**Kick-off: component taping machine**

Small component makers and contract packers receive surface-mount parts loose, and still fill tape and reels by hand. We want to sell them a bench-height tape and reel machine that one operator can run. Plan for 60 machines a year.

**The work**
- First part: a chip inductor, 4 × 4 × 2 mm, with a terminal at two opposite ends. It must lie terminals down, always the same way round.
- Embossed tape to EIA-481, 12 mm wide. Pockets are 4.3 mm square and 2.3 mm deep, at 8 mm pitch. Customers will later want tape up to 24 mm.
- At least 6,000 parts an hour, two shifts a day.
- Each advance of one pocket true to 0.1 mm.
- Cover tape peel force 0.1 to 1.3 N.

**What it must accept**
- Reels of 330 mm with a 13 mm bore.
- Heat-seal cover tape, 9.3 mm wide, in rolls of 220 mm on a 76.2 mm core.
- One 230 V, 10 A socket, and shop air at 0.5 to 0.6 MPa.

**Room and handling**
- At most 1.8 m long and 1.4 m high with reels on. At most 0.9 m deep, to pass a door.
- At most 160 kg.

**Safety**
- One button at the operator's hand stops all motion.
- If air or current fails, no heat may stay on the tape.

**Cost and making**
- Works cost below €15,000.
- We are a small machine builder with our own sheet-metal and machining shop. At this volume no piece may need a tool of more than about €1,000. Two fitters build each machine, so settings must be reachable with ordinary hand tools.

# The design

**What 6,000 parts an hour means**

The brief allows 3,600 / 6,000 = 0.6 s a part. I design for 0.51 s, about 7,000 an hour, to keep some reserve. In that time a part is picked, carried and placed, the tape moves on by 8 mm, and the cover tape is pressed down. The part has only 0.15 mm of clearance on each side of its pocket, so it must go in straight.

**Fitting the line into 1.8 m**

The tape runs right to left, and the parts arrive across it from behind. From the bowl's far edge to the pick point is about 430 mm. Set in line with the tape, that length would stand in the tape's way and push its reel outward, toward the 1.8 m limit.

The reels hang on arms at both ends of the table. Above the track there is no room for them: the cover tape roll hangs over the sealer, and over the pick unit, which ends at 1.1 m, a 330 mm reel would reach 1.43 m. Most of the control gear goes into the cabinet under the table.

The frame is 40 × 40 × 4 mm steel tube, welded. The table is an 800 × 800 × 12 mm aluminium plate of 21 kg. In steel it would weigh 60 kg and take the machine from 140 to about 180 kg, over the limit.

**Getting the parts the right way round**

A vibrating bowl lifts the parts up a spiral track, and a wiper takes off stacked ones. The part is square, so only its terminals tell which way it lies. A camera would do this, but two optical fibres and an air jet serve the cost aim better. The fibres look low at the part's side, 1.4 mm before and behind the jet. The jet blows whenever neither sees a terminal, and wrong parts fall back into the bowl.

A linear feeder pushes the row into a hardened nest, where a sprung finger presses the first part against a datum wall.

**One motor for up, over and down**

Air cylinders would need six strokes a cycle: down, up and across, then down, up and back. That leaves 0.1 s for each, including a 100 mm traverse. Two servo axes would be fast enough but need two motors and two drives.

I use one 400 W servo with a crank of 50 mm radius. Two rollers sit on its pin. One runs in an upright slot and moves a yoke 100 mm across; the other runs in a level groove and lifts the nozzle 50 mm on the way. At 2,200°/s the peak traverse speed is 38.4 rad/s × 50 mm = 1.9 m/s.

The crank swings 6° past each dead centre, which lowers the nozzle by 50 × sin 6° = 5.2 mm, more than the pocket's depth. A plain crank would also draw the yoke back by 50 × (1 − cos 6°) = 0.27 mm, more than the pocket's clearance. So a round cam on the crank holds the yoke between rollers there, while the crank's roller leaves its slot. Cam, yoke and lift head are nitrided steel, because rollers run on them for two shifts a day.

**Moving the tape by its own holes**

A wheel with 36 pins engages the sprocket holes. At 4 mm a pin, one pocket is 20°. The pins are 1.45 mm and EIA-481 allows holes of 1.5 to 1.6 mm, so play is 0.05 to 0.15 mm. A stepper turns the shaft, and a wheel with 18 notches, one for each pocket, checks it.

The take-up reel could have its own motor with tension control. Instead, a crossed round belt drives its spindle 1:1 from the same shaft. Each index turns the spindle 20°, while an empty 80 mm hub needs only 11.5° and a full reel less. The spindle therefore always runs ahead, and a felt clutch slips. At 0.1 N m it pulls with 0.1 / 0.040 = 2.5 N at the hub and 0.6 N at the rim.

**Sealing, and letting go**

Two copper blades, 32 mm long with 0.5 mm edges, press on 32 mm² in all. They span four pockets, so each spot is pressed four times. A 16 mm cylinder gives 201 mm² × 0.5 MPa = 100 N. The return springs, less the head's weight, take about 33 N of that, which leaves some 2.1 MPa on the seams. A regulator on the table sets the force.

Without current, the valve turns to raise the blades, but a dump valve also vents the machine. So two springs can lift the 8 N head without air, with 32 N. Cylinders of this bore usually need 0.05 to 0.1 MPa to start, which is 10 to 20 N of friction. Springs of 0.7 mm wire with as many coils would lift with 18 N and have only 10 N to spare against it; of 0.8 mm wire, in the same room, they have 24 N.

**Growing from 12 to 24 mm tape**

The rail on the sprocket side is fixed and is the datum for all stations. The other rail moves 12 mm on a screw, so the track opens from 12.4 to 24.4 mm. The pocket centre then moves by 6 mm, and pick unit, linear feeder, bowl and pocket cover have slots for that much. The outer blade has 12 mm. Bowl, channels, nest, nozzle and pocket cover are changed for each new component.

**Making sixty a year**

Sixty machines do not pay for moulds, so nearly everything is cut from stock.
- Panels, doors and control box are laser-cut and folded. Panels, floor and mounting plate are 2 mm short of their bays, and packing washers take up the scatter of the welded frame.
- Most station plates are milled 6061, 10 mm thick, with holes reached from one or two sides.
- Shafts and spindles are turned, and most are ground.
- The clear cover over the crank is polycarbonate drawn over a simple raised form, which asks for 3° of draft and rounded corners.

Motors, cylinders, rails, bearings, vibrator magnets, sensors, valves and control gear are bought.

**Order of assembly**

The frame is welded and closed with floor, panels and doors. The mounting plate is wired on the bench and lowered in, followed by the table with its track supports. Next come the track, tape guide, tape drive, sealer and cover tape stand. The nest, linear feeder and bowl follow, shimmed so that parts step down 0.3 mm and then 0.2 mm on their way to the nest. Then the pick unit, reel arms, belt and control post are fitted, and the reels go on last.

**Check against the brief**

- **Rate:** to be tested. I estimate 1.2 N m rms at 0.51 s against the servo's 1.27 N m. The crank sits straight on the motor shaft, and its load is many times the rotor's inertia, so tuning will be demanding. If it fails, a larger servo is needed. The bowl must also bring 2 right parts a second.
- **Part orientation:** to be tested with mixed parts.
- **Advance within 0.1 mm:** to be tested. Pin play can take 0.15 mm if the tape changes sides on the pins. It may, as the take-up's pull falls to 0.6 N while the pay-off's drag rises to 0.045 / 0.040 = 1.1 N. The clutches must be set so that one always leads.
- **Peel force:** to be tested, with blades at 120 to 200 °C.
- **Two-shift wear:** to be tested; the life of rollers and leaf springs must be worked out.
- **Tape to 24 mm:** met for track and stations, with change parts for each component. Sealing at 24 mm is to be tested, as the outer blade then keeps only about 6 mm of its 18 mm seat on the heating block.
- **Reels and cover tape:** met. The arbors are 12.66 mm for the 13 mm bore, and an O-ring on a 76 mm hub grips the core. The model holds 330 mm reels and a 220 mm roll.
- **Size:** met as drawn, at 1,617 × 800 × 1,250 mm of 1,800 × 900 × 1,400 mm; the guards and the moved stop button must keep within that. The tape runs at bench height, 0.8 m up.
- **Mass:** to be checked once the guards are drawn. The rest is 140 kg by estimate, which leaves them 20 kg.
- **Socket:** met; 3.8 A behind the contactor and 0.6 A for the 24 V supply make 4.4 A of the 10 A.
- **Air:** met for the valves, rated for 0.8 MPa, and the nest jaw, with 42 N at 0.5 MPa for a 1.5 N spring. Sealing at 0.5 MPa is to be tested; the sealer has about 67 N there.
- **Stop button:** met in the circuit. It cuts the supply to the servo drive, stepper, feeders and valves; the fan in the closed cabinet runs on, and the springs raise the blades. Stopping time is to be tested. Reach is missed: the button stands 0.6 m behind the table's front edge, beyond the open track, and must move to that edge before release. Its mount there and its cable's way under the table are still to be worked out.
- **Heat off the tape:** to be tested. The springs have 24 N to spare against cylinder friction, which must be measured before release. If it leaves them no ample reserve, still stronger ones must be chosen; the sealer loses as much force as they gain.
- **Works cost and tool limit:** not costed; pieces, labour and the clear cover's form must be priced before release. The single pick servo, the belt-driven take-up and pieces cut from stock serve them.
- **Hand tools:** met; widths and stations are set by screws that hexagon keys and screwdrivers reach.

The main weakness is guarding. The crank is covered, but track, nozzle path, sealer and tape drive stay open for threading. The hot blades and the nips there remain hazards that the manual must name, but naming them is not enough. Before release, interlocked guards must close over all these and the take-up belt, with a fixed shield round the blades, which stay hot when the guards open. How they clear the reels and the heater's leads, how they open for threading, and their switches are still to be worked out; their mass and cost are still to be added. The model does not have these changes yet: it still shows the stop button behind the track, and it lacks the interlocked guards and the blade shield.

design.py (build123d, millimetres) builds the pieces and their assembly, and ends with product, the parts list, where each made piece names the folder of its shop programs. Its other words: bodies: what moves as one, the first standing still; joins: how the copies of a body hold; joints: a tree, each at 0 in the pose drawn; stops: copies that meet at the end of a range; loops: pins that close a linkage; couples: gears, screws, belts and cables; springs: their two ends; order: each copy with the way it comes from, and how far; show: about six seconds of the product at work; along: threaded on before the wire is fixed; bends: pressed aside as the other moves; yearly: how many are made in a year; spec: the ratings, loads, sizes and flows of such a product; drives: what moves each axis; tools: tool points with their payload; harnesses: wires and cables with their ends, holds and runs, cut to length. Part 1 of 12:

FILE: design.py
"""Automatic tape and reel machine: bowl feeder, cam pick-and-place unit, tape track, heat sealer and three reels on a cabinet.

Places are given in the layout's frame: x the way the tape runs, y toward the operator and the doors, z up from the floor.
LAYOUT turns them into the product's frame, where the operator stands at -y.
"""
import functools
import math

from build123d import *


UP, DOWN, PX, NX, PY, NY = (0, 0, 1), (0, 0, -1), (1, 0, 0), (-1, 0, 0), (0, 1, 0), (0, -1, 0)
LOW, HIGH = (Align.CENTER, Align.CENTER, Align.MIN), (Align.CENTER, Align.CENTER, Align.MAX)
BOTH = (-1, 1)
ALONG_Y, FLIP, LAYOUT = Rot(-90, 0, 0), Rot(180, 0, 0), Rot(0, 0, 180)

# Metric screws, by thread diameter
PITCH = {2.5: 0.45, 3: 0.5, 4: 0.7, 5: 0.8, 6: 1, 8: 1.25, 10: 1.5, 16: 2}
CLEARANCE = {2.5: 2.9, 3: 3.4, 4: 4.5, 5: 5.5, 6: 6.6, 8: 9}
COUNTERBORE = {3: 6.5, 4: 8, 5: 10, 6: 11, 8: 14}
CAP_HEAD = {2.5: (4.5, 2), 3: (5.5, 2.5), 4: (7, 3), 5: (8.5, 4), 6: (10, 5), 8: (13, 6)}  # head, key
SMALL_KEY = {2.5: 1.5, 3: 2, 4: 2.5, 5: 3, 6: 4}
FLAT = 0.5  # depth of a shaft's flat under a set screw
PIN_PLAY = 0.03  # of a dowel in the slot that it guides
PIN_FLOAT = 1  # length by which the second dowel of a pair is free in its slot
STANDARD = {"Cap": "ISO4762", "Button": "ISO7380", "Countersunk": "ISO10642", "Set": "ISO4026"}


class Screws:
    """One screwed joint. seats: under each head, z pointing out. grip: from there to the tapped piece.
    sunk: depth of the counterbore. through: thickness of the tapped piece, or 0 for blind holes. locked: bought with a patch of thread lock."""
    placed, bought = {}, {}

    def __init__(self, head, d, length, seats, grip, sunk=0, through=0, locked=False):
        self.head, self.d, self.length, self.seats, self.grip, self.sunk, self.through = head, d, length, seats, grip, sunk, through
        name = f"{head} screw M{d}x{length}" + (" with thread lock" if locked else "")
        before = Screws.placed.setdefault(name, [])
        self.copies = [f"{name}-{len(before) + k + 1}" for k in range(len(seats))]
        before.extend(seats)
        Screws.bought[name] = {"bought": f"{STANDARD[head]} M{d}x{length}"}


class Dowels:
    """Parallel pins that locate a piece on the one that they are pressed into. seats: on that piece's face, z pointing out. proud: how far they stand out of it."""
    placed, bought, joins = {}, {}, []

    def __init__(self, d, length, seats, proud, *pressed_into):
        self.d, self.length, self.seats, self.proud = d, length, seats, proud
        name = f"Dowel {d}x{length}"
        before = Dowels.placed.setdefault(name, [])
        self.copies = [f"{name}-{len(before) + k + 1}" for k in range(len(seats))]
        before.extend(seat * Pos(0, 0, proud - length) for seat in seats)
        Dowels.bought[name] = {"bought": f"ISO2338 {d}x{length}"}
        Dowels.joins += [[copy, pressed_into[k * len(pressed_into) // len(seats)], "press"] for k, copy in enumerate(self.copies)]


def facing(way, points, *frames):
    """Places whose z points the given way, at the points of each frame."""
    return [frame * Plane(origin=point, z_dir=way).location for frame in frames or [Location()] for point in points]


def spot(origin, out, along=None):
    """A place whose z points out and whose x lies along."""
    return Plane(origin=origin, x_dir=along, z_dir=out).location


def within(at, place):
    """A place of the machine in the coordinates of the piece that stands at at."""
    return at.inverse() * place


def grid(xs, ys, zs):
    xs, ys, zs = (v if isinstance(v, (tuple, list, range)) else [v] for v in (xs, ys, zs))
    return [(x, y, z) for x in xs for y in ys for z in zs]


def pair(half, middle=0):
    return middle - half, middle + half


def set_screws(d, length, shaft_d, surface, axes):
    """Set screws whose tips bear on a shaft; surface is the distance from its axis to the outside of the hub."""
    top = shaft_d / 2 + length
    return Screws("Set", d, length, [axis * Pos(0, 0, top) for axis in axes], top - surface, through=surface)


def flange_screws(d, lengths, sheet, rows):
    """The screws of a folded sheet between two rails: one flange lies on its rail, the other on packing washers."""
    return [Screws("Button", d, length, seats, sheet + gap, through=TUBE_WALL) for length, seats, gap in zip(lengths, rows, (0, PACKING[2]))]


# ---------------------------------------------------------------- Cabinet
PLATE = 10  # station plates
TUBE, TUBE_WALL, TUBE_R = 40, 4, 8
LEG_LENGTH, RAIL_LENGTH, FRAME_Z = 600, 700, 78
LEG_XY = (RAIL_LENGTH + TUBE) / 2
TABLE = Vector(800, 800, 12)
TABLE_CHAMFER = 0.5
TOP = FRAME_Z + LEG_LENGTH + TABLE.Z
TABLE_AT, UNDERSIDE = Pos(0, 0, TOP), TOP - TABLE.Z
SIDES = [Rot(0, 0, angle) for angle in (0, 90, 180, 270)]  # take-up, front, pay-off, rear
LOWER_Z, UPPER_Z, BAY_Z = FRAME_Z + TUBE / 2, FRAME_Z + LEG_LENGTH - TUBE / 2, FRAME_Z + LEG_LENGTH / 2
BAY_HEIGHT = LEG_LENGTH - 2 * TUBE
LEGS_AT = [Pos(x * LEG_XY, y * LEG_XY, FRAME_Z) for x, y in ((1, 1), (-1, 1), (-1, -1), (1, -1))]
LOWER_RAILS_AT = [side * Pos(LEG_XY, 0, LOWER_Z) for side in SIDES]
UPPER_RAILS_AT = [side * Pos(LEG_XY, 0, UPPER_Z) for side in SIDES]
LEG_CAP, LEG_CAP_BOSS, FOOT_D, FOOT_THREAD, FOOT_NUT_H = Vector(38, 38, 5), (30, 15), 60, 16, 14.8
SHEET, CHASSIS_SHEET, DOOR_SHEET = 1.5, 2, 2
PANEL_FACE, PANEL_WIDTH, PANEL_FLANGE, PANEL_LIP = 385, RAIL_LENGTH - 2, 25, 15
PACKING = (6.4, 16, 2)  # folded sheets are this much short of their bays, and washers chosen to suit the welded frame fill the gap
PANEL_HEIGHT, BAY_SPAN = BAY_HEIGHT - PACKING[2], RAIL_LENGTH - PACKING[2]
PANELS_AT = [SIDES[k] * Plane((PANEL_FACE, 0, BAY_Z - PACKING[2] / 2), NY, NX).location for k in (0, 3, 2)]  # side, rear, service
FLOOR_AT, FLOOR_FLANGE = Pos(0, PACKING[2] / 2, FRAME_Z + 6), 26
VENT, VENT_PITCH, VENT_ROWS, VENT_WEB = (100, 5), 10, 9, 15
FILTER_FRAME, FILTER_MAT, FILTER_XY = Vector(244, 116, 8), Vector(224, 96, 6), (180, -215)
FILTER_AT = FLOOR_AT * Pos(*FILTER_XY, CHASSIS_SHEET)
DOOR = Vector(344, BAY_HEIGHT - 4, 23)
DOOR_FACE, DOOR_MIDDLE, DOOR_PIVOT_X, DOOR_PIVOT_Y, DOOR_SWING = 391, 174, 328, 378, 128.4
DOORS_AT = [Plane((s * DOOR_MIDDLE, DOOR_FACE, BAY_Z), PX, NY).location for s in (1, -1)]
PIVOTS_AT = [at for s in (1, -1) for way in (UP, DOWN) for at in facing(way, [(s * DOOR_PIVOT_X, DOOR_PIVOT_Y, BAY_Z - way[2] * BAY_HEIGHT / 2)])]
SILL_SEAL, EDGE_SEAL = Vector(9, 316, 2.5), Vector(9, DOOR.Y - 6, 5)  # felt in the gaps round the doors, so that the fan draws through the filter
DOOR_SEAL_Y = DOOR_FACE - DOOR.Z + SILL_SEAL.X / 2
SILL_SEALS_AT = [spot((s * (DOOR_MIDDLE - (DOOR.X - SILL_SEAL.Y) / 2 + 2), DOOR_SEAL_Y, BAY_Z + way[2] * DOOR.Y / 2), way, PY) for s in (1, -1) for way in (UP, DOWN)]
EDGE_SEALS_AT = [spot((s * DOOR_MIDDLE + way[0] * DOOR.X / 2, DOOR_SEAL_Y, BAY_Z), way, PY) for s, way in ((1, PX), (1, NX), (-1, NX))]
LOCK_X, LOCK_Z, LOCK_D, LOCK_FLATS, LOCK_LENGTH, LOCK_CAM = 40, 590, 19, 16, 30, 40
LOCKS_AT = [Plane((s * LOCK_X, DOOR_FACE, LOCK_Z), UP, PY).location for s in (1, -1)]
LOCK_SEAT = Vector(120, 8, 20)
LOCK_GRIP = DOOR.Z + LOCK_SEAT.Y + 0.2
LOCK_SEAT_AT = Pos(0, DOOR_FACE - DOOR.Z - LOCK_SEAT.Y / 2, BAY_Z + BAY_HEIGHT / 2)
DOOR_SWITCH, DOOR_SWITCH_X, DOOR_MAGNET, DOOR_MAGNET_FOOT, DOOR_MAGNET_STUDS = Vector(36, 26, 19), 110, Vector(22, 13, 20), Vector(48, 13, 3), pair(18)
DOOR_SWITCHES_AT = [Pos(s * DOOR_SWITCH_X, DOOR_FACE - DOOR.Z - 2 - DOOR_SWITCH.Y / 2, BAY_Z + BAY_HEIGHT / 2) * FLIP for s in (1, -1)]
DOOR_MAGNETS_AT = [spot((at.position.X, DOOR_FACE - DOOR_SHEET, at.position.Z - DOOR_SWITCH.Z + DOOR_MAGNET.Y / 2), NY, PX) for at in DOOR_SWITCHES_AT]
MAGNET_STUDS_AT = [at * Pos(x, 0) for at in DOOR_MAGNETS_AT for x in DOOR_MAGNET_STUDS]

TABLE_SCREWS = Screws("Cap", 6, 12, facing(UP, grid(0, (-280, 0, 280), TUBE / 2 + 5.5), *UPPER_RAILS_AT), 5.5, 6.5, TUBE_WALL)
PANEL_SCREWS = [flange_screws(5, (8, 10), SHEET, [facing(way, grid((-250, 0, 250), way[1] * (SHEET - PANEL_HEIGHT / 2), PANEL_FACE - LEG_XY), at) for way in (PY, NY)]) for at in PANELS_AT]
FLOOR_SCREWS = flange_screws(5, (8, 10), CHASSIS_SHEET, [facing(way, grid((-280, -90, 90, 280), way[1] * (CHASSIS_SHEET - BAY_SPAN / 2), LOWER_Z - FLOOR_AT.position.Z), FLOOR_AT) for way in (NY, PY)])
LOCK_CAM_SCREWS = [Screws("Button", 5, 8, facing(DOWN, [(0, 0, -LOCK_GRIP - 2)], at), 0) for at in LOCKS_AT]
LOCK_SEAT_SCREWS = Screws("Cap", 4, 25, facing(DOWN, grid(pair(20), 0, -LOCK_SEAT.Z), LOCK_SEAT_AT), LOCK_SEAT.Z, through=TUBE_WALL)
DOOR_SWITCH_SCREWS = Screws("Cap", 4, 20, facing(UP, grid(pair(11), -8, DOOR_SWITCH.Z - 4.5), *DOOR_SWITCHES_AT), DOOR_SWITCH.Z - 4.5, 4.5, TUBE_WALL)
FILTER_SCREWS = Screws("Cap", 4, 12, facing(UP, grid(pair(VENT[0] - 20), pair((FILTER_FRAME.Y + FILTER_MAT.Y) / 4), FILTER_FRAME.Z), FILTER_AT), FILTER_FRAME.Z, through=CHASSIS_SHEET)

# ---------------------------------------------------------------- Control gear
# What is set with parts running lies outside the cabinet: fibre amplifiers and throttles on the table, the air supply in a niche of the service panel.
CHASSIS = Vector(BAY_SPAN, 580, 30)
CHASSIS_AT = Plane((0, -315, BAY_Z), NX, PY).location  # x runs to the operator's right, y up, z toward the doors
CHASSIS_BACK_AT = CHASSIS_AT * Pos(-PACKING[2] / 2, 0, -CHASSIS_SHEET)
DIN_RAIL_WIDTH, DIN_RAIL_HEIGHT, DIN_RAIL_LENGTHS = 35, 7.5, (302, 540)  # EN 60715 top hat
DIN_RAILS_Y = (100, -100)
DIN_RAILS_AT = [CHASSIS_AT * Pos(x, y) for x, y in zip((-82, 10), DIN_RAILS_Y)]
AMPLIFIER, AMPLIFIER_PITCH, AMPLIFIER_RAIL_LENGTH, AMPLIFIER_RAIL_AT = (10, 72, 30, 50, 24), 10.5, 66, Pos(-277, -48, TOP)
FIBRES = {"pocket": ("Pocket amplifier-1", "I6"), "cover": ("Cover amplifier-1", "I13"), "nest": ("Nest amplifier-1", "I7"), "queue": ("Queue amplifier-1", "I10"),
          "bowl 1": ("Bowl amplifier-1", "I11"), "bowl 2": ("Bowl amplifier-2", "I11")}  # what each looks at, its amplifier and its input
AMPLIFIERS_AT = {name: AMPLIFIER_RAIL_AT * Pos((k - (len(FIBRES) - 1) / 2) * AMPLIFIER_PITCH, 0, DIN_RAIL_HEIGHT) for k, name in enumerate(FIBRES)}
DIN_UNITS = {  # rail, place across the plate, width, height, depth, front's height, shoulders' depth, terminals above and below
    "Index terminals": (0, -220, 15.6, 48, 42, 24, 32, "+ - S", "+ - S"),
    "Temperature controller": (0, -180, 45, 90, 60, 45, 32, "T+ T-", "+ - A B O+ O- 11 14"),
    "Heater terminals": (0, -140, 15.6, 48, 42, 24, 32, "L N PE", "L N PE"),
    "Sealer terminals": (0, -122, 10.4, 48, 42, 24, 32, "+ S", "+ S"),
    "Valve terminals": (0, -102, 26, 48, 42, 24, 32, "- 1 2 3 4", "- 1 2 3 4"),
    "Vacuum terminals": (0, -80, 15.6, 48, 42, 24, 32, "+ - S", "+ - S"),
    "Console terminals": (0, -40, 62.4, 48, 42, 24, 32, "A B 11 12 21 22 I0 I1 C + - PE", "A B 11 12 21 22 I0 I1 C + - PE"),
    "Fibre terminals": (0, 6.5, 29.4, 48, 42, 24, 32, "+ - I6 I7 I10 I11 I13", "+ - I6 I7 I10 I11 I13"),
    "Air terminals": (0, 28, 12.6, 48, 42, 24, 32, "+ - S", "+ - S"),
    "Jaw terminals": (0, 40, 10.4, 48, 42, 24, 32, "+ S", "+ S"),
    "Door terminals": (0, 58, 20.8, 48, 42, 24, 32, "11 12 21 22", "11 12 21 22"),
    "Solid state relay": (1, -220, 22.5, 100, 100, 45, 36, "1 2", "A1 A2"),
    "Safety relay": (1, -150, 45, 99, 110, 60, 36, "A1 A2 S11 S12 S21 S22 Y32", "23 24 13 14 S34"),
    "PLC": (1, -50, 110, 100, 70, 62, 36, "A B Q0 Q1 Q2 Q3 Q4 Q5 Q6 Q7 Q8 Q9 Q10 I0 I1 I2 I3 I4 I5 I6 I7 I8 I9 I10 I11 I12 I13 1M", "3L 3M L M"),
    "Fuse module": (1, 40, 54, 90, 65, 50, 36, "1+ 1- 2+ 2- 3+ 3- 4+ 4- 5+ 5- + -", "6+ 6- 7+ 7- 8+ 8-"),
    "Power supply": (1, 100, 40, 125, 113, 100, 36, "+ - 0V", "L N PE"),
    "Contactor": (1, 170, 45, 58, 73, 35, 36, "21 A1 1 3", "22 A2 2 4"),
    "Main breaker": (1, 220, 35.6, 85, 68, 45, 36, "2 4", "1 3"),
    "Earth block": (1, 255, 30, 60, 42, 30, 32, "0 1 2 3 4 5 6", "7 8 9 10"),
}
DIN_AT = {name: CHASSIS_AT * Pos(x, DIN_RAILS_Y[rail], DIN_RAIL_HEIGHT) for name, (rail, x, *_) in DIN_UNITS.items()}
DRIVE_EAR, DRIVE_BOTTOM = (12, 4), 46
DRIVE_UNITS = {  # place, size, rows of terminals: side, height over the plate, names
    "Stepper driver": (-255, Vector(34, 118, 76), [(-1, 34, "+ - PUL DIR COM"), (1, 50, "A+ A- B+ B-")]),
    "Feeder controller": (100, Vector(60, 140, 105), [(-1, 24, "A B RUN COM L N PE"), (1, 84, "1 2 PE")]),
    "Bowl controller": (180, Vector(60, 140, 105), [(-1, 24, "A B RUN COM L N PE"), (1, 84, "1 2 PE")]),
    "Servo drive": (250, Vector(40, 168, 170), [(-1, 16, "L N PE"), (-1, 36, "PUL DIR SON RDY + -"), (1, 30, "H+ H- H"), (1, 70, "U V W PE B+ B-")]),
}
DRIVES_AT = {name: CHASSIS_AT * Pos(x, DRIVE_BOTTOM + size.Y / 2) for name, (x, size, _) in DRIVE_UNITS.items()}


def terminal_row(at, width, height, side, z, names):
    """Wire entries, evenly spaced over the upper or lower face of a unit."""
    names = names.split()
    return {name: at * spot(((k + 0.5) * width / len(names) - width / 2, side * height / 2, z), (0, side, 0), PX) for k, name in enumerate(names)}


ABOVE, BELOW = ({
    **{name: terminal_row(DIN_AT[name], width, height, side, shoulder - 10, rows[side < 0]) for name, (_, _, width, height, _, _, shoulder, *rows) in DIN_UNITS.items()},
    **{name: {pin: at for row in rows if row[0] == side for pin, at in terminal_row(DRIVES_AT[name], size.X - 6, size.Y - 2 * DRIVE_EAR[0], *row).items()} for name, (_, size, rows) in DRIVE_UNITS.items()},
} for side in (1, -1))
SOCKETS = {"D-sub 9": (31.3, 15.2, 6), "JST XH 4": (12.5, 5.9, 5), "Mini-Fit 2x3": (14, 9.8, 9), "Micro-Fit 2x3": (10.1, 7.1, 6), "USB-C": (12.2, 6.7, 6.5)}  # room for the plug
ENCODER_SOCKET_AT = DRIVES_AT["Servo drive"] * spot((0, DRIVE_UNITS["Servo drive"][1].Y / 2 - DRIVE_EAR[0], 110), PY, PX)
DUCT, DUCT_WALL, DUCT_SLOT, DUCT_PITCH, DUCTS_Y = Vector(560, 30, 50), 1.5, 8, 20, (10, -210)
RISER_LENGTH, RISER_X = DUCTS_Y[0] - DUCTS_Y[1] + DUCT.Y, (DUCT.X + DUCT.Y) / 2 + 2
DUCTS_AT = [CHASSIS_AT * Pos(0, y) for y in DUCTS_Y]
RISERS_AT = [CHASSIS_AT * Pos(x, sum(DUCTS_Y) / 2) * Rot(0, 0, 90) for x in pair(RISER_X)]  # control wires, mains wires
NICHE = Vector(240, 220, 72)  # welded tight, so that the filter drains outside the cabinet
NICHE_AT = PANELS_AT[2] * Pos(100, 90, SHEET + NICHE.Z) * Rot(0, 180, 0)
REGULATOR_AT, REGULATOR_FOOT, REGULATOR_AXIS = NICHE_AT * Pos(-15, 22, SHEET), Vector(68, 20, 5), 30
PORT_LENGTH, HOSE_D, MAIN_HOSE_D = 12, 4, 6
REGULATOR_OUTLET = REGULATOR_AT * spot((-20 - PORT_LENGTH, 0, REGULATOR_AXIS), NX)
AIR_THREAD, AIR_PITCH, AIR_THREAD_LENGTHS = 13.16, 1.337, (9, 12)  # ISO 228 G1/4, outside and inside
SHUT_OFF, SHUT_OFF_KNOB, SHUT_OFF_AT = Vector(24, 24, 44), (26, 6, 14), REGULATOR_AT * spot((20, 0, REGULATOR_AXIS), PX, UP)
AIR_INLET_AT = SHUT_OFF_AT * Pos(0, 0, SHUT_OFF.Z)
HOSE_GROMMET, HOSE_GROMMET_AT = (11, 14, 2), NICHE_AT * spot((-90, NICHE.Y / 2, SHEET + REGULATOR_AXIS), PY)  # groove, rim, lip
DUMP_VALVE, DUMP_SOLENOID, DUMP_VALVE_AT = Vector(44, 36, 22), Vector(30, 20, 28), Pos(-200, 190, UNDERSIDE) * FLIP
DUMP_PORTS = [DUMP_VALVE_AT * spot((s * (DUMP_VALVE.X / 2 + PORT_LENGTH), 0, 10), (s, 0, 0)) for s in BOTH]  # in, out
MANIFOLD, MANIFOLD_AT, VALVES_X = Vector(99, 56, 25), Pos(136.5, 200, UNDERSIDE) * FLIP, (-9.5, 9.5, 28.5, -28.5)  # nest jaw, vacuum, sealer, reject jet
PIPE_D, PIPE_PITCH, PIPE_THREAD, PIPE_FITTING_LENGTH = 9.73, 0.907, 6, 18  # ISO 228 G1/8
GALLERY_D, GALLERY_DEPTH, GALLERY_H, PASSAGE_D, OUTLET_H, FITTING_LENGTH = 8.8, 83, 16.5, 3.3, 6.5, 13
VALVE, SOLENOID, VALVE_PLUG = Vector(18, 56, 26), Vector(18, 28, 22), Vector(16, 20, 14)
VALVE_GASKET, GASKET_GROOVE = Vector(16, 50, 1), 0.8
PORT_PITCH, PORT_STAGGER = 10, 4.5
VALVE_HOLES = {"P": (0, 0), "R": (0, 2 * PORT_PITCH), "S": (0, -2 * PORT_PITCH), "A": (PORT_STAGGER, PORT_PITCH), "B": (-PORT_STAGGER, -PORT_PITCH)}  # at rest P feeds B, and A vents to R
VALVE_BOLTS = [(-s * PORT_STAGGER, s * PORT_PITCH) for s in BOTH]
VALVES_AT = [MANIFOLD_AT * Pos(x, 0, MANIFOLD.Z) for x in VALVES_X]
VALVE_ENTRY = spot((0, (VALVE_PLUG.Y - VALVE.Y - SOLENOID.Y) / 2, VALVE.Z + VALVE_PLUG.Z / 2), PY, PX)
GALLERIES_AT = [MANIFOLD_AT * spot((s * MANIFOLD.X / 2, VALVE_HOLES[port][1], GALLERY_H), (s, 0, 0), DOWN) for s, port in ((-1, "P"), (1, "R"), (1, "S"))]
OUTLETS_AT = {(k, port): VALVES_AT[k] * spot((VALVE_HOLES[port][0], MANIFOLD.Y / 2, OUTLET_H - MANIFOLD.Z), PY) for k, ports in enumerate(("AB", "A", "AB", "A")) for port in ports}
JET_OUTLET = 3, "A"
EJECTOR, EJECTOR_AT = Vector(45, 24, 16), Pos(92, 64, UNDERSIDE) * FLIP
EJECTOR_PORTS = [EJECTOR_AT * spot((s * (EJECTOR.X / 2 + PORT_LENGTH), 0, 10), (s, 0, 0)) for s in BOTH]  # vacuum, supply
FAN, FAN_PITCH, FAN_AT = Vector(120, 120, 25), 105, PANELS_AT[2] * Pos(-170, 150, SHEET)
INLET_CUTOUT, INLET_DEPTH, INLET_AT = (27.5, 47.5), 26, PANELS_AT[2] * Pos(-205, -210) * Rot(0, 180, 0)

CHASSIS_SCREWS = flange_screws(6, (10, 10), CHASSIS_SHEET, [facing(way, grid(way[0] * (CHASSIS_SHEET - CHASSIS.X / 2), pair(UPPER_Z - BAY_Z), 18), CHASSIS_BACK_AT) for way in (PX, NX)])
PACKED_SCREWS = [packed for _, packed in (*PANEL_SCREWS, FLOOR_SCREWS, CHASSIS_SCREWS)]
PACKINGS_AT = {screw: seat * Pos(0, 0, -screws.grip) for screws in PACKED_SCREWS for screw, seat in zip(screws.copies, screws.seats)}
DIN_RAIL_SCREWS = Screws("Button", 4, 6, [seat for at, length in zip(DIN_RAILS_AT, DIN_RAIL_LENGTHS) for seat in facing(UP, grid((10 - length / 2, 0, length / 2 - 10), 0, 1), at)], 1, through=CHASSIS_SHEET)
AMPLIFIER_RAIL_SCREWS = Screws("Button", 4, 8, facing(UP, grid(pair(AMPLIFIER_RAIL_LENGTH / 2 - 10), 0, 1), AMPLIFIER_RAIL_AT), 1)
DUCT_SCREWS = Screws("Button", 4, 6, facing(UP, grid((-250, 0, 250), 0, DUCT_WALL), *DUCTS_AT) + facing(UP, grid(pair(80), 0, DUCT_WALL), *RISERS_AT), DUCT_WALL, through=CHASSIS_SHEET)
DRIVE_CASE_SCREWS = Screws("Cap", 4, 8, [seat for name, (_, size, _) in DRIVE_UNITS.items() for seat in facing(UP, grid(0, pair((size.Y - DRIVE_EAR[0]) / 2), DRIVE_EAR[1]), DRIVES_AT[name])], DRIVE_EAR[1], through=CHASSIS_SHEET)
REGULATOR_SCREWS = Screws("Button", 4, 6, facing(DOWN, grid(pair(27), 24, -SHEET), REGULATOR_AT), SHEET, through=REGULATOR_FOOT.Z)
MANIFOLD_SCREWS = Screws("Cap", 4, 25, facing(UP, [(s * (MANIFOLD.X / 2 - 6), s * PORT_PITCH, MANIFOLD.Z - 6) for s in BOTH], MANIFOLD_AT), MANIFOLD.Z - 6, 6)
VALVE_SCREWS = Screws("Cap", 3, 30, facing(UP, [(*bolt, VALVE.Z - 3) for bolt in VALVE_BOLTS], *VALVES_AT), VALVE.Z - 3, 3)
EJECTOR_SCREWS = Screws("Cap", 3, 20, facing(UP, grid(pair(16), -7.5, EJECTOR.Z), EJECTOR_AT), EJECTOR.Z)
DUMP_VALVE_SCREWS = Screws("Cap", 3, 25, facing(UP, [(s * 17, s * 13.5, DUMP_VALVE.Z - 3) for s in BOTH], DUMP_VALVE_AT), DUMP_VALVE.Z - 3, 3)
FAN_SCREWS = Screws("Button", 4, 10, facing(DOWN, grid(pair(FAN_PITCH / 2), pair(FAN_PITCH / 2), -SHEET), FAN_AT), SHEET, through=FAN.Z)
INLET_SCREWS = Screws("Countersunk", 3, 8, facing(UP, grid(pair(20), 0, 3), INLET_AT), 3, through=SHEET)

# ---------------------------------------------------------------- Tape and track
# EIA-481 carrier tape, 12 wide, for a part of 4 x 4 x 2 at 8 pitch
PART, TERMINAL = Vector(4, 4, 2), (1, 0.05)  # its two bright terminals reach this far over the underside and up the ends, and stand so proud
TAPE_WIDTH, TAPE_T, HOLE_D, HOLE_PITCH, HOLE_EDGE, HOLE_TO_POCKET, POCKET_PITCH = 12, 0.3, 1.5, 4, 1.75, 5.5, 8
POCKET = Vector(4.3, 4.3, 2.3)
POCKETS, TAPED_PARTS = range(-23, 56), range(1, 9)  # counted from the one under the nozzle
PICK_X, POCKET_Y, TAPE_Z = -91, 165, TOP + 114
HOLE_Y = POCKET_Y - HOLE_TO_POCKET
TAPE_Y = HOLE_Y - HOLE_EDGE + TAPE_WIDTH / 2
TAPE_AT = Pos(PICK_X, POCKET_Y, TAPE_Z)
TAPE_EDGES_Y = pair(TAPE_WIDTH / 2, TAPE_Y)  # the sprocket edge runs on the fixed rail's wall
PART_Z = TAPE_Z + TAPE_T - POCKET.Z  # floor of pocket, nest and feed channel
TRACK_X, TRACK_LENGTH, TRACK_HEIGHT, TRACK_GAP, TRACK_PLAY, TRACK_RECESS, WIDTH_TRAVEL = 40, 640, 50, 6, 0.4, 1, 12
RAIL_CHAMFER = 0.5  # on the upright corners, where the tape is threaded by hand
FIXED_RAIL_W, MOVING_RAIL_W = 40, 38
SUPPORT, SUPPORT_PITCH = Vector(60, 120, 65), 228
TRACK_REAR, TRACK_TOP = POCKET_Y - TRACK_GAP / 2 - FIXED_RAIL_W, TOP + SUPPORT.Z + TRACK_HEIGHT
SUPPORTS_AT = [Pos(TRACK_X + k * SUPPORT_PITCH, TRACK_REAR + SUPPORT.Y / 2, TOP) for k in (0, -1, 1)]
FIXED_RAIL_AT = Pos(TRACK_X, TRACK_REAR + FIXED_RAIL_W / 2, TOP + SUPPORT.Z)
MOVING_RAIL_Y = POCKET_Y + (TRACK_GAP + MOVING_RAIL_W) / 2
MOVING_RAIL_AT = Pos(TRACK_X, MOVING_RAIL_Y, TOP + SUPPORT.Z)
WIDTH_NUT, SLIDER_POCKET, WIDTH_SHAFT_D, WIDTH_SHAFT_H, WIDTH_HEAD = Vector(20, 30, 34), (32, 36), 10, 42, (16, 8)
SLIDER, SLIDER_MIDDLE, SLIDER_RELIEF = Vector(WIDTH_NUT.X, 60, WIDTH_NUT.Z), -10, 1  # long, to keep the rail parallel; its tail passes under the fixed rail
WIDTH_RECESS, WIDTH_GUIDE_START, WIDTH_GUIDE_D = (WIDTH_HEAD[0] + 4, WIDTH_HEAD[1]), 10, WIDTH_SHAFT_D - 0.04
WIDTH_THREAD, WIDTH_BUSH = (48, 93), (8, 12)  # ends of the thread; bore and length of the bush
WIDTH_SLOT = Vector(WIDTH_HEAD[0], 2, 3)
WIDTH_CLIP, WIDTH_GUIDE_FLAT = (7.6, 10.6, 0.8, 2), (50, 100)
PIN_GROOVE = Vector(26, 2, 1.5)  # room for the wheel's pins
SLIDER_Y = MOVING_RAIL_Y - TRACK_REAR - SUPPORT.Y / 2
SLIDERS_AT = [at * Pos(0, SLIDER_Y, SUPPORT.Z) for at in SUPPORTS_AT]
WIDTH_SHAFTS_AT = [at * Pos(0, -SUPPORT.Y / 2, WIDTH_SHAFT_H) * ALONG_Y for at in SUPPORTS_AT]
STRIP, STRIP_X, STRIP_GAP, COVER_TAIL = Vector(380, 14, 0.8), -60, 7, 40  # the rear strip is longer by its tail
STRIPS_AT = [Pos(STRIP_X, POCKET_Y + s * (STRIP_GAP + STRIP.Y) / 2, TRACK_TOP) * Rot(0, 0, 90 - 90 * s) for s in BOTH]
POCKET_LID, SIGHT_HOLE = (STRIP_X + STRIP.X / 2 + COVER_TAIL - PICK_X - POCKET_PITCH / 2, STRIP_GAP - 0.5), 4.5  # the rear strip covers the filled pockets up to the press ring
COVER_EAR = 10  # by its slotted ears it follows the pockets of wider tape
EDGE_LEAF, EDGE_LEAF_Y, EDGE_TAB, EDGE_NOSE_R, EDGE_PRESS = Vector(28, 1, 0.8), 1.2, (8, 29), 4, 0.4  # keeps the tape on the fixed rail under the nozzle, with 0.7 N
EDGE_SPRING_AT, EDGE_POCKET, EDGE_POCKET_MIDDLE = Pos(PICK_X, TAPE_EDGES_Y[1], TAPE_Z), (44, 40, 3.5), (-16, 12)
BRIDGE, BRIDGE_X, BRIDGE_FOOT = Vector(12, 100, 17), PICK_X + 21 * POCKET_PITCH, 25
BRIDGE_AT = Pos(BRIDGE_X, TRACK_REAR, TRACK_TOP)
POCKET_SENSOR_AT = Pos(BRIDGE_X, POCKET_Y, TRACK_TOP + 2)
POCKET_SHIFT = WIDTH_TRAVEL / 2  # EIA-481: the pockets of 24 mm tape lie this much further out
BRIDGE_HOLES = [within(BRIDGE_AT, POCKET_SENSOR_AT) * Pos(0, y) * FLIP for y in (0, POCKET_SHIFT)]

SUPPORT_SCREWS = Screws("Cap", 6, 25, facing(DOWN, grid(pair(21), pair(45), -TABLE.Z), *SUPPORTS_AT), TABLE.Z)
FIXED_RAIL_SCREWS = Screws("Cap", 6, 50, facing(UP, grid(pair(19), 13 - SUPPORT.Y / 2, SUPPORT.Z + 39), *SUPPORTS_AT), 39, 11)
SLIDER_SCREWS = Screws("Cap", 5, 50, facing(UP, grid(0, (-6, 9), 41), SLIDERS_AT[0]) + facing(UP, grid(0, (-9, 11), 41), *SLIDERS_AT[1:]), 41, 9)
SLIDER_CLAMPS = set_screws(6, 16, WIDTH_GUIDE_D - 2 * FLAT, SUPPORT.Z - WIDTH_SHAFT_H, facing(UP, [(0, 1, WIDTH_SHAFT_H - SUPPORT.Z)], *SLIDERS_AT[1:]))  # they lock both ends of the rail
WIDTH_LOCK, GUIDE_LOCKS = (set_screws(6, 16, d, SUPPORT.Z - WIDTH_SHAFT_H, facing(UP, [(0, 44.5, WIDTH_SHAFT_H)], *supports))
                           for d, supports in ((WIDTH_SHAFT_D, SUPPORTS_AT[:1]), (WIDTH_GUIDE_D - 2 * FLAT, SUPPORTS_AT[1:])))
STRIP_SCREWS = [Screws("Button", 3, 6, facing(UP, grid(range(-180, 181, 90), 2.5, STRIP.Z), at), STRIP.Z) for at in STRIPS_AT]
EDGE_SPRING_SCREWS = Screws("Button", 3, 6, facing(UP, grid(-EDGE_LEAF.X - EDGE_TAB[0] / 2, (17, 26), EDGE_LEAF.Z), EDGE_SPRING_AT), EDGE_LEAF.Z)
BRIDGE_SCREWS = Screws("Cap", 4, 20, facing(UP, grid(0, (7, 18), 12.5), BRIDGE_AT), 12.5, 4.5)
SUPPORT_DOWELS = Dowels(5, 16, facing(UP, grid(0, pair(45), 0), *SUPPORTS_AT[1:]), 7, "Table-1")
RAIL_DOWELS = Dowels(5, 16, facing(UP, [(0, 13 - SUPPORT.Y / 2, SUPPORT.Z)], *SUPPORTS_AT[1:]), 7, "Track support-1", "Track support-2")

# ---------------------------------------------------------------- Tape drive
DRIVE_X, PULL_Z, PULL_D, PULL_Y = 330, TOP + 137, 12, (56, 237)
PULL_AXIS = Pos(DRIVE_X, 0, PULL_Z) * ALONG_Y  # its z is the machine's y
DRIVE_BASE, DRIVE_BASE_Y, DRIVE_PLATE = Vector(60, 70, PLATE), 59, Vector(60, PLATE, 156)
DRIVE_BASE_AT = Pos(DRIVE_X, DRIVE_BASE_Y, TOP)
MOTOR_PLATE_AT, BEARING_PLATE_AT = (DRIVE_BASE_AT * Pos(0, y, PLATE) for y in pair((DRIVE_BASE.Y - PLATE) / 2))
OUTER_PLATE, OUTER_FOOT, OUTER_Y = Vector(60, PLATE, 144), Vector(60, 24, PLATE), 223
OUTER_PLATE_AT, OUTER_FOOT_AT = Pos(DRIVE_X, OUTER_Y + PLATE / 2, TOP + PLATE), Pos(DRIVE_X, OUTER_Y + OUTER_FOOT.Y / 2, TOP)
STEPPER, STEPPER_BOLTS, STEPPER_PILOT, STEPPER_SHAFT = Vector(56.4, 56.4, 54), 47.14, 38.1, 8  # NEMA 23
STEPPER_AT = PULL_AXIS * Pos(0, 0, DRIVE_BASE_Y - DRIVE_BASE.Y / 2)
COUPLING_D, COUPLING_LENGTH, COUPLING_AT = 32, 40, STEPPER_AT * Pos(0, 0, PLATE + 0.5)
PULL_BEARING, REEL_BEARING = (12, 15.8, 24, 6), (12, 14.9, 21, 5)  # 6901 and 6801: bore, inner ring, outside, width
PULL_CLIPS_Y = (DRIVE_BASE_Y + DRIVE_BASE.Y / 2, OUTER_Y - 1)
PULL_BEARINGS_AT = [PULL_AXIS * Pos(0, 0, y) for y in (PULL_CLIPS_Y[0] - PULL_BEARING[3], OUTER_Y)]
PINS, PIN_DISC_T, PIN_ROOT_R, PIN_TIP_R = 36, 1.5, 22.4, 24
FEED = PINS * HOLE_PITCH / 360  # mm of tape a degree
PIN_D, PIN_TIP_D, PIN_TAPER_R = HOLE_D - 0.05, 0.7, PULL_Z - TAPE_Z  # round pins that fill the sprocket holes, tapered below the tape
PIN_PHASE = ((PICK_X + HOLE_PITCH / 2 - DRIVE_X) % HOLE_PITCH) / FEED
PIN_HUB_D, PIN_HUB_LENGTH = 34, 14
PIN_WHEEL_AT = PULL_AXIS * Pos(0, 0, HOLE_Y - PIN_DISC_T / 2) * Rot(0, 0, -PIN_PHASE)
BELT_D, BELT_Y, GROOVE_D, GROOVE_W, PULLEY_RIM, PULLEY_HUB = 3, 107, 20, 6, 25, 27
PULLEY_AT = PULL_AXIS * Pos(0, 0, BELT_Y)
PIN_HUB_Y, PULLEY_HUB_Y = HOLE_Y - (PIN_DISC_T + PIN_HUB_LENGTH) / 2, BELT_Y + 11
PULL_FLATS = [(0, 16), *(pair(6, round(y - PULL_Y[0])) for y in (PULLEY_HUB_Y, PIN_HUB_Y))]  # coupling, pulley, pin wheel
SENSING_D, SENSING_T, SENSING_HUB, SENSING_LENGTH = 52, 2, 24, 15
NOTCHES, NOTCH = PINS * HOLE_PITCH // POCKET_PITCH, 2.5  # one for each pocket, as deep as wide
SENSING_AT = STEPPER_AT * Pos(0, 0, -STEPPER.Z - 1) * FLIP
STEPPER_SOCKET_AT = STEPPER_AT * spot((-STEPPER.X / 2 - 1.5, 0, 11 - STEPPER.Z), NX, PY)
INDEX_SENSOR, INDEX_SENSOR_AT = Vector(10, 22, 12), STEPPER_AT * Pos((NOTCH - SENSING_D) / 2, 0, -STEPPER.Z) * FLIP  # it looks at the middle of the notches

DRIVE_PLATE_SCREWS = Screws("Cap", 5, 16, facing(DOWN, grid(pair(20), 0, -4.5), MOTOR_PLATE_AT * Pos(0, 1), BEARING_PLATE_AT * Pos(0, -1)), 4.5, 5.5)
OUTER_PLATE_SCREWS = Screws("Cap", 5, 16, facing(DOWN, grid(pair(10), 1, -4.5), OUTER_PLATE_AT), 4.5, 5.5)
DRIVE_BASE_SCREWS = Screws("Cap", 6, 16, facing(UP, grid(pair(22), pair(12), 3.5), DRIVE_BASE_AT) + facing(UP, grid(pair(22), 5, 3.5), OUTER_FOOT_AT), 3.5, 6.5, TABLE.Z)
STEPPER_SCREWS = Screws("Cap", 4, 12, facing(DOWN, grid(pair(STEPPER_BOLTS / 2), pair(STEPPER_BOLTS / 2), -5), STEPPER_AT), 5, through=PLATE)
COUPLING_MOTOR_SET = set_screws(4, 10, STEPPER_SHAFT - 2 * FLAT, COUPLING_D / 2, facing(NY, [(0, 0, 6)], COUPLING_AT))  # on the shaft's flat
COUPLING_SHAFT_SET = set_screws(4, 10, PULL_D - 2 * FLAT, COUPLING_D / 2, facing(NY, [(0, 0, COUPLING_LENGTH - 8)], COUPLING_AT))
PIN_HUB_SET = set_screws(4, 10, PULL_D, PIN_HUB_D / 2, facing(PX, [(0, 0, PIN_HUB_Y)], PULL_AXIS * Rot(0, 0, -25)))
PIN_HUB_FLAT_SET = set_screws(4, 10, PULL_D - 2 * FLAT, PIN_HUB_D / 2, facing(NY, [(0, 0, PIN_HUB_Y)], PULL_AXIS))
PIN_DISC_SCREWS = Screws("Button", 3, 6, facing(UP, [(11.5, 0, PIN_DISC_T)], *(PIN_WHEEL_AT * Rot(0, 0, a) for a in (5, 125, 245))), PIN_DISC_T)
PULLEY_SET = set_screws(4, 6, PULL_D, PULLEY_HUB / 2, facing(PX, [(0, 0, PULLEY_HUB_Y)], PULL_AXIS * Rot(0, 0, 30)))
PULLEY_FLAT_SET = set_screws(4, 6, PULL_D - 2 * FLAT, PULLEY_HUB / 2, facing(NY, [(0, 0, PULLEY_HUB_Y)], PULL_AXIS))
SENSING_SET = set_screws(4, 6, STEPPER_SHAFT, SENSING_HUB / 2, facing(PY, [(0, 0, 6)], SENSING_AT))
INDEX_SENSOR_SCREWS = Screws("Cap", 3, 8, facing(UP, grid(0, pair(7.5), 3), INDEX_SENSOR_AT), 3, INDEX_SENSOR.Z)
DRIVE_DOWELS = Dowels(5, 16, facing(UP, grid(pair(22), 0, 0), DRIVE_BASE_AT), 7, "Table-1")

# ---------------------------------------------------------------- Sealer
SEAL_X, SEAL_FACE_Y, SEAL_TRAVEL = 220, 112, 4  # the joint stud is set so that the blades land 1 before the cylinder's 5 mm stroke ends
SEAL_BASE, SEAL_UPRIGHT, SEAL_ROOF = Vector(60, 70, PLATE), Vector(60, PLATE, 212), Vector(60, 79, PLATE)
SEAL_BASE_AT, SEAL_UPRIGHT_AT = Pos(SEAL_X, SEAL_FACE_Y - SEAL_BASE.Y / 2, TOP), Pos(SEAL_X, SEAL_FACE_Y - PLATE / 2, TOP + PLATE)
SEAL_ROOF_Z = TOP + PLATE + SEAL_UPRIGHT.Z
SEAL_ROOF_AT = Pos(SEAL_X, SEAL_FACE_Y - PLATE - 2 + SEAL_ROOF.Y / 2, SEAL_ROOF_Z)
SEAL_CYLINDER, SEAL_CYLINDER_BOLTS, ROD_D, ROD_OUT = Vector(29, 29, 23.5), 19.8, 6, 5.5
SEAL_CYLINDER_AT = Pos(SEAL_X, 162, SEAL_ROOF_Z + PLATE) * FLIP
# Miniature guides: rail width, height, hole pitch; carriage height, gap under it, width, length, steel length, holes along, across, deep
GUIDE_12 = (12, 8, 25, 13, 3, 27, 45.4, 32.4, 20, 20, 3.5)
GUIDE_15 = (15, 10, 40, 16, 4, 32, 58.8, 43.4, 25, 25, 4)  # the long carriage, which alone takes the yoke's tilting moment
GUIDE_9_WIDE = (18, 6, 30, 12, 3, 30, 39.3, 27.5, 12, 21, 3)
SEAL_RAIL_LENGTH, SEAL_RAIL_HOLES = 130, range(-55, 46, GUIDE_12[2])
SEAL_RAIL_AT = Plane((SEAL_X, SEAL_FACE_Y, SEAL_ROOF_Z - SEAL_RAIL_LENGTH / 2), UP, PY).location
SEAL_CARRIAGE_AT = SEAL_RAIL_AT * Pos(41.5, 0)
HEAT_BLOCK, HEAT_BLOCK_AT = Vector(50, 40, 18), Pos(SEAL_X, 167, TOP + 167)
LOWER_INSULATOR_T, UPPER_INSULATOR_T, SEAL_SEAT_LEG = 10, 3, (-12, 20)
LOWER_INSULATOR_AT = HEAT_BLOCK_AT * Pos(0, 0, HEAT_BLOCK.Z)
SEAL_SEAT_AT = LOWER_INSULATOR_AT * Pos(0, 0, LOWER_INSULATOR_T)
UPPER_INSULATOR_AT = SEAL_SEAT_AT * Pos(0, 0, PLATE)
RETURN_SPRING = (0.8, 7, 25, 40)  # wire, outside, fitted, free; with 14 working coils each, the two lift the head's 8 N with 32 N
RETURN_ROD_D, RETURN_SLEEVE_D, RETURN_STUD, RETURN_HEAD, RETURN_SEAT, OVERTRAVEL = 4, 5, (3, 6), 3, 21, 1.5  # the sleeve is the carriage's end stop
RETURN_SLOT = Vector(RETURN_SPRING[1], 1, 1.5)
RETURN_RODS_AT = [Pos(x, SEAL_FACE_Y + GUIDE_12[3] + PLATE / 2, SEAL_ROOF_Z) * FLIP for x in pair(19.5, SEAL_X)]
JOINT_BLOCK, JOINT_BLOCK_AT = Vector(34, 20, 12), UPPER_INSULATOR_AT * Pos(0, 0, UPPER_INSULATOR_T)
JOINT_STUD_AT, JOINT_NECK, JOINT_HEAD = SEAL_CYLINDER_AT * Pos(0, 0, ROD_OUT), (6, 10.5), (10, 4)
JOINT_THREAD = (-4.5, 3)  # from the rod's end; under its lock nut the stud sets the blades' height by 1 each way
JOINT_FLOOR, JOINT_ROOM, JOINT_SLOT = 3.9, (JOINT_HEAD[0] + 1, JOINT_HEAD[1] + 0.1), Vector(JOINT_HEAD[0], 1, 1.5)
HEATER_D, HEATER_LENGTH, HEATER_AT = 10, HEAT_BLOCK.X + 11, HEAT_BLOCK_AT * Pos(-HEAT_BLOCK.X / 2, -1, 7) * Rot(0, 90, 0)
THERMOCOUPLE_AT = HEAT_BLOCK_AT * Pos(HEAT_BLOCK.X / 2, -10.5, 13) * Rot(0, 90, 0)
FUSE_D, FUSE_LENGTH, FUSE_AT = 5, 18, HEAT_BLOCK_AT * Pos(HEAT_BLOCK.X / 2, 8.5, 13) * Rot(0, 90, 0)
BLADE_FLANGE, BLADE_FIN, BLADE_EDGE, BLADE_ANGLE, BLADE_INSIDE = (18, 7), 3, 0.5, 30, 3.55
BLADE_LENGTH, BLADE_EARS = 4 * POCKET_PITCH, Vector(HEAT_BLOCK.X - 2, BLADE_FLANGE[0], 4)  # by its slotted ears the outer blade follows the track's width
BLADE_BEVEL = (BLADE_FIN - BLADE_EDGE) / math.tan(math.radians(BLADE_ANGLE))
BLADE_HEIGHT = HEAT_BLOCK_AT.position.Z - TAPE_Z - TAPE_T - SEAL_TRAVEL  # the fins reach down to the tape
BLADES_AT = [Pos(SEAL_X, POCKET_Y, HEAT_BLOCK_AT.position.Z) * Rot(0, 0, a) * Pos(0, BLADE_INSIDE) for a in (0, 180)]
SEAL_REGULATOR, SEAL_REGULATOR_FOOT, SEAL_KNOB = Vector(30, 30, 22), Vector(50, 14, 4), (28, 24)  # sets the blades' force, within the operator's reach
SEAL_REGULATOR_AT = Pos(112, 226, TOP)
SEAL_REGULATOR_PORTS = facing(NY, grid(pair(8), -SEAL_REGULATOR.Y / 2 - PORT_LENGTH, SEAL_REGULATOR.Z / 2), SEAL_REGULATOR_AT)  # in, out

SEAL_UPRIGHT_SCREWS = Screws("Cap", 5, 16, facing(DOWN, grid((-20, 0, 20), -1, -4.5), SEAL_UPRIGHT_AT), 4.5, 5.5)
SEAL_BASE_SCREWS = Screws("Cap", 6, 16, facing(UP, grid(pair(20), (-24, 10), 3.5), SEAL_BASE_AT), 3.5, 6.5, TABLE.Z)
SEAL_ROOF_SCREWS = Screws("Cap", 5, 16, facing(UP, grid(pair(20), 0, SEAL_UPRIGHT.Z + 4.5), SEAL_UPRIGHT_AT), 4.5, 5.5)
SEAL_CYLINDER_SCREWS = Screws("Cap", 3, 25, facing(DOWN, grid(pair(SEAL_CYLINDER_BOLTS / 2), pair(SEAL_CYLINDER_BOLTS / 2), -19), SEAL_CYLINDER_AT), 19, 4.5, PLATE)
SEAL_RAIL_SCREWS = Screws("Cap", 3, 10, facing(UP, grid(SEAL_RAIL_HOLES, 0, 3.5), SEAL_RAIL_AT), 3.5, through=PLATE)
SEAL_SEAT_SCREWS = Screws("Cap", 3, 8, facing(UP, grid(pair(GUIDE_12[8] / 2), pair(GUIDE_12[9] / 2), GUIDE_12[3] + 5), SEAL_CARRIAGE_AT), 5, 5)
HEAT_BLOCK_SCREWS = Screws("Cap", 4, 30, facing(UP, grid(pair(11), pair(15), UPPER_INSULATOR_T), UPPER_INSULATOR_AT), UPPER_INSULATOR_T + PLATE + LOWER_INSULATOR_T)
JOINT_BLOCK_SCREWS = Screws("Cap", 4, 20, facing(UP, grid(pair(11.5), 0, 7.5), JOINT_BLOCK_AT), 7.5 + UPPER_INSULATOR_T, 4.5, PLATE)
BLADE_SCREWS = Screws("Cap", 3, 10, facing(DOWN, grid(pair(19.5), (16.5, -16.5), -BLADE_EARS.Z), HEAT_BLOCK_AT), BLADE_EARS.Z)
SEAL_REGULATOR_SCREWS = Screws("Cap", 4, 10, facing(UP, grid(pair(20), 0, SEAL_REGULATOR_FOOT.Z), SEAL_REGULATOR_AT), SEAL_REGULATOR_FOOT.Z)
HEATER_SET = set_screws(4, 12, HEATER_D, 21, facing(PY, [(0, 0, HEAT_BLOCK.X / 2)], HEATER_AT))
SEAL_DOWELS = Dowels(5, 16, facing(UP, grid(pair(20), -7, 0), SEAL_BASE_AT), 7, "Table-1")

# ---------------------------------------------------------------- Cover tape guide and stand
GUIDE_X, GUIDE_D, GUIDE_SHAFT_LENGTH, GUIDE_SHAFTS_H = 152, 10, 196, (124.5, 144.5)
GUIDE_SHAFT_D = GUIDE_D - 0.05
GUIDE_BLOCK, GUIDE_SLOT, GUIDE_SLOT_H = Vector(40, 26, 71), (15, 6), 20.5
GUIDE_BLOCK_AT = Pos(GUIDE_X, TRACK_REAR - GUIDE_BLOCK.Y / 2, TOP + 84)
GUIDE_REAR = TRACK_REAR - GUIDE_BLOCK.Y
GUIDE_SHAFTS_AT = [Pos(GUIDE_X, GUIDE_REAR, TOP + h) * ALONG_Y for h in GUIDE_SHAFTS_H]
TIE_BLOCK = Vector(20, 30, 40)
TIE_BLOCK_AT = Pos(GUIDE_X, GUIDE_REAR + GUIDE_SHAFT_LENGTH - TIE_BLOCK.Y / 2, TOP + sum(GUIDE_SHAFTS_H) / 2)
COVER_TAPE_WIDTH, GUIDE_COLLAR = 9.3, (GUIDE_D, 16, 6)  # two collars, set to the cover tape's width, steer it
GUIDE_COLLARS_AT = [GUIDE_SHAFTS_AT[1] * Pos(0, 0, z - GUIDE_COLLAR[2] / 2) for z in pair((COVER_TAPE_WIDTH + GUIDE_COLLAR[2]) / 2 + 0.1, POCKET_Y - GUIDE_REAR)]
LEVER_Y, LEVER_WIDTH, LEVER_EYE, LEVER_NOSE, LEVER_BAR, LEVER_LIFT = 184.5, 12, 18, 38, (-8.5, 3.5), 64.8
LEVER_AT = Plane((GUIDE_X, LEVER_Y + LEVER_WIDTH, TOP + GUIDE_SHAFTS_H[0]), PX, NY).location
RING_D, RING_WIDTH, RING_PIN_D, RING_REACH = 12, 9, 4, 29
RING_PIN_AT = LEVER_AT * Pos(RING_REACH, TAPE_Z + TAPE_T + RING_D / 2 - LEVER_AT.position.Z)
RING_START = LEVER_Y + LEVER_WIDTH - POCKET_Y - RING_WIDTH / 2
LEVER_WIRE, LEVER_COIL_R, LEVER_COILS, LEVER_COIL_PITCH, LEVER_PRELOAD = 1.2, 6.5, 6, 1.4, 65  # a torsion spring presses the ring on the tape with 3 N
LEVER_LEGS, LEVER_HOOK, LEVER_HOOK_R, LEVER_SPRING_AT = (18, 22), 8, 2, LEVER_AT * Pos(0, 0, -2.5)  # one leg hooks into the lever, the other lies on the tape guide shaft
LEVER_WRAP = 360 * LEVER_COILS + 90 + math.degrees(math.asin((LEVER_COIL_R + (GUIDE_SHAFT_D + LEVER_WIRE) / 2) / (GUIDE_SHAFTS_H[1] - GUIDE_SHAFTS_H[0])))
LEVER_HOOK_AT = LEVER_AT * Pos(LEVER_LEGS[0], -LEVER_COIL_R)
LEVER_LEG_AT = LEVER_SPRING_AT * Rot(0, 0, -LEVER_WRAP) * spot((0, -LEVER_COIL_R, -LEVER_COIL_PITCH * LEVER_WRAP / 360), NX)
THUMB_THREAD, THUMB_COLLAR, THUMB_HEAD = (3, 6), (6, 5), (12, 2.5)  # DIN 464; holds the lever up while the tape is threaded
THUMB_SCREW_AT = LEVER_AT * Rot(0, 0, 125) * spot((GUIDE_SHAFT_D / 2 + THUMB_THREAD[1], 0, LEVER_WIDTH / 2), PX)
ENTRY_X, ENTRY_BLOCK = TRACK_X - TRACK_LENGTH / 2 + 15, Vector(28, LEVER_WIDTH, 12)  # a second ring leads the tape from its reel into the track
ENTRY_GAP = TRACK_RECESS - 0.1  # it only guides: tape up to 0.6 thick and splices pass, and a new end is pushed in under it
ENTRY_PIN_AT = spot((ENTRY_X, POCKET_Y - RING_WIDTH / 2 - RING_START, TAPE_Z + ENTRY_GAP + RING_D / 2), PY, PX)
ENTRY_BLOCK_AT = Pos(ENTRY_X, ENTRY_PIN_AT.position.Y + ENTRY_BLOCK.Y / 2, TRACK_TOP)
RING_PINS_AT = [RING_PIN_AT, ENTRY_PIN_AT]
STAND_X, STAND_Y, STAND_BASE, STAND = 100, 59, Vector(80, 70, PLATE), Vector(80, PLATE, 220)
STAND_BASE_AT, STAND_AT = Pos(STAND_X, STAND_Y, TOP), Pos(STAND_X, STAND_Y, TOP + PLATE)
STAND_TRAVEL = 16
ARM_WIDTH, COVER_ARM_LENGTH, COVER_ARM_ANGLE = 40, 300, 51.5
COVER_ARM_AT = Pos(77, STAND_Y - 1.5 * PLATE, TOP + 195) * ALONG_Y * Rot(0, 0, -COVER_ARM_ANGLE)
IDLER_LENGTH, IDLER_STUD = 72, (5, 9)
IDLER_AXLE, IDLER_AXLE_THREAD, IDLER_AXLE_HEAD, IDLER_PLAY = (5, 40), (4, 8), (9, 4), (0.1, 0.3)  # on each rod's end a roller turns on a shoulder screw, and carries the cover tape
IDLERS_AT = [COVER_ARM_AT * Pos(135, 0, PLATE), COVER_ARM_AT * Pos(23, 0, 2 * PLATE), Pos(115, STAND_Y + PLATE / 2, TOP + GUIDE_SHAFTS_H[1]) * ALONG_Y]
IDLER_AXLES_AT = [at * Pos(0, 0, IDLER_LENGTH) for at in IDLERS_AT]
COVER_SENSOR_BAR = Vector(10, 75, 4)  # a fibre looks down on the taut cover tape before the guide shaft; torn, slack or run out, the tape is out of its range
COVER_SENSOR_BAR_AT = GUIDE_BLOCK_AT * Pos((COVER_SENSOR_BAR.X - GUIDE_BLOCK.X) / 2, (COVER_SENSOR_BAR.Y - GUIDE_BLOCK.Y) / 2, GUIDE_BLOCK.Z)
COVER_SENSOR_NUT_AT = COVER_SENSOR_BAR_AT * Pos(0, POCKET_Y - COVER_SENSOR_BAR_AT.position.Y, COVER_SENSOR_BAR.Z)
COVER_SENSOR_AT = COVER_SENSOR_NUT_AT * Pos(0, 0, -10)

GUIDE_BLOCK_SCREWS = Screws("Cap", 5, 35, facing(NY, grid(pair(10), -GUIDE_BLOCK.Y / 2, GUIDE_SLOT_H), GUIDE_BLOCK_AT), GUIDE_BLOCK.Y)
COVER_SENSOR_SCREWS = Screws("Button", 3, 10, facing(UP, grid(0, pair(8, (GUIDE_BLOCK.Y - COVER_SENSOR_BAR.Y) / 2), COVER_SENSOR_BAR.Z), COVER_SENSOR_BAR_AT), COVER_SENSOR_BAR.Z)
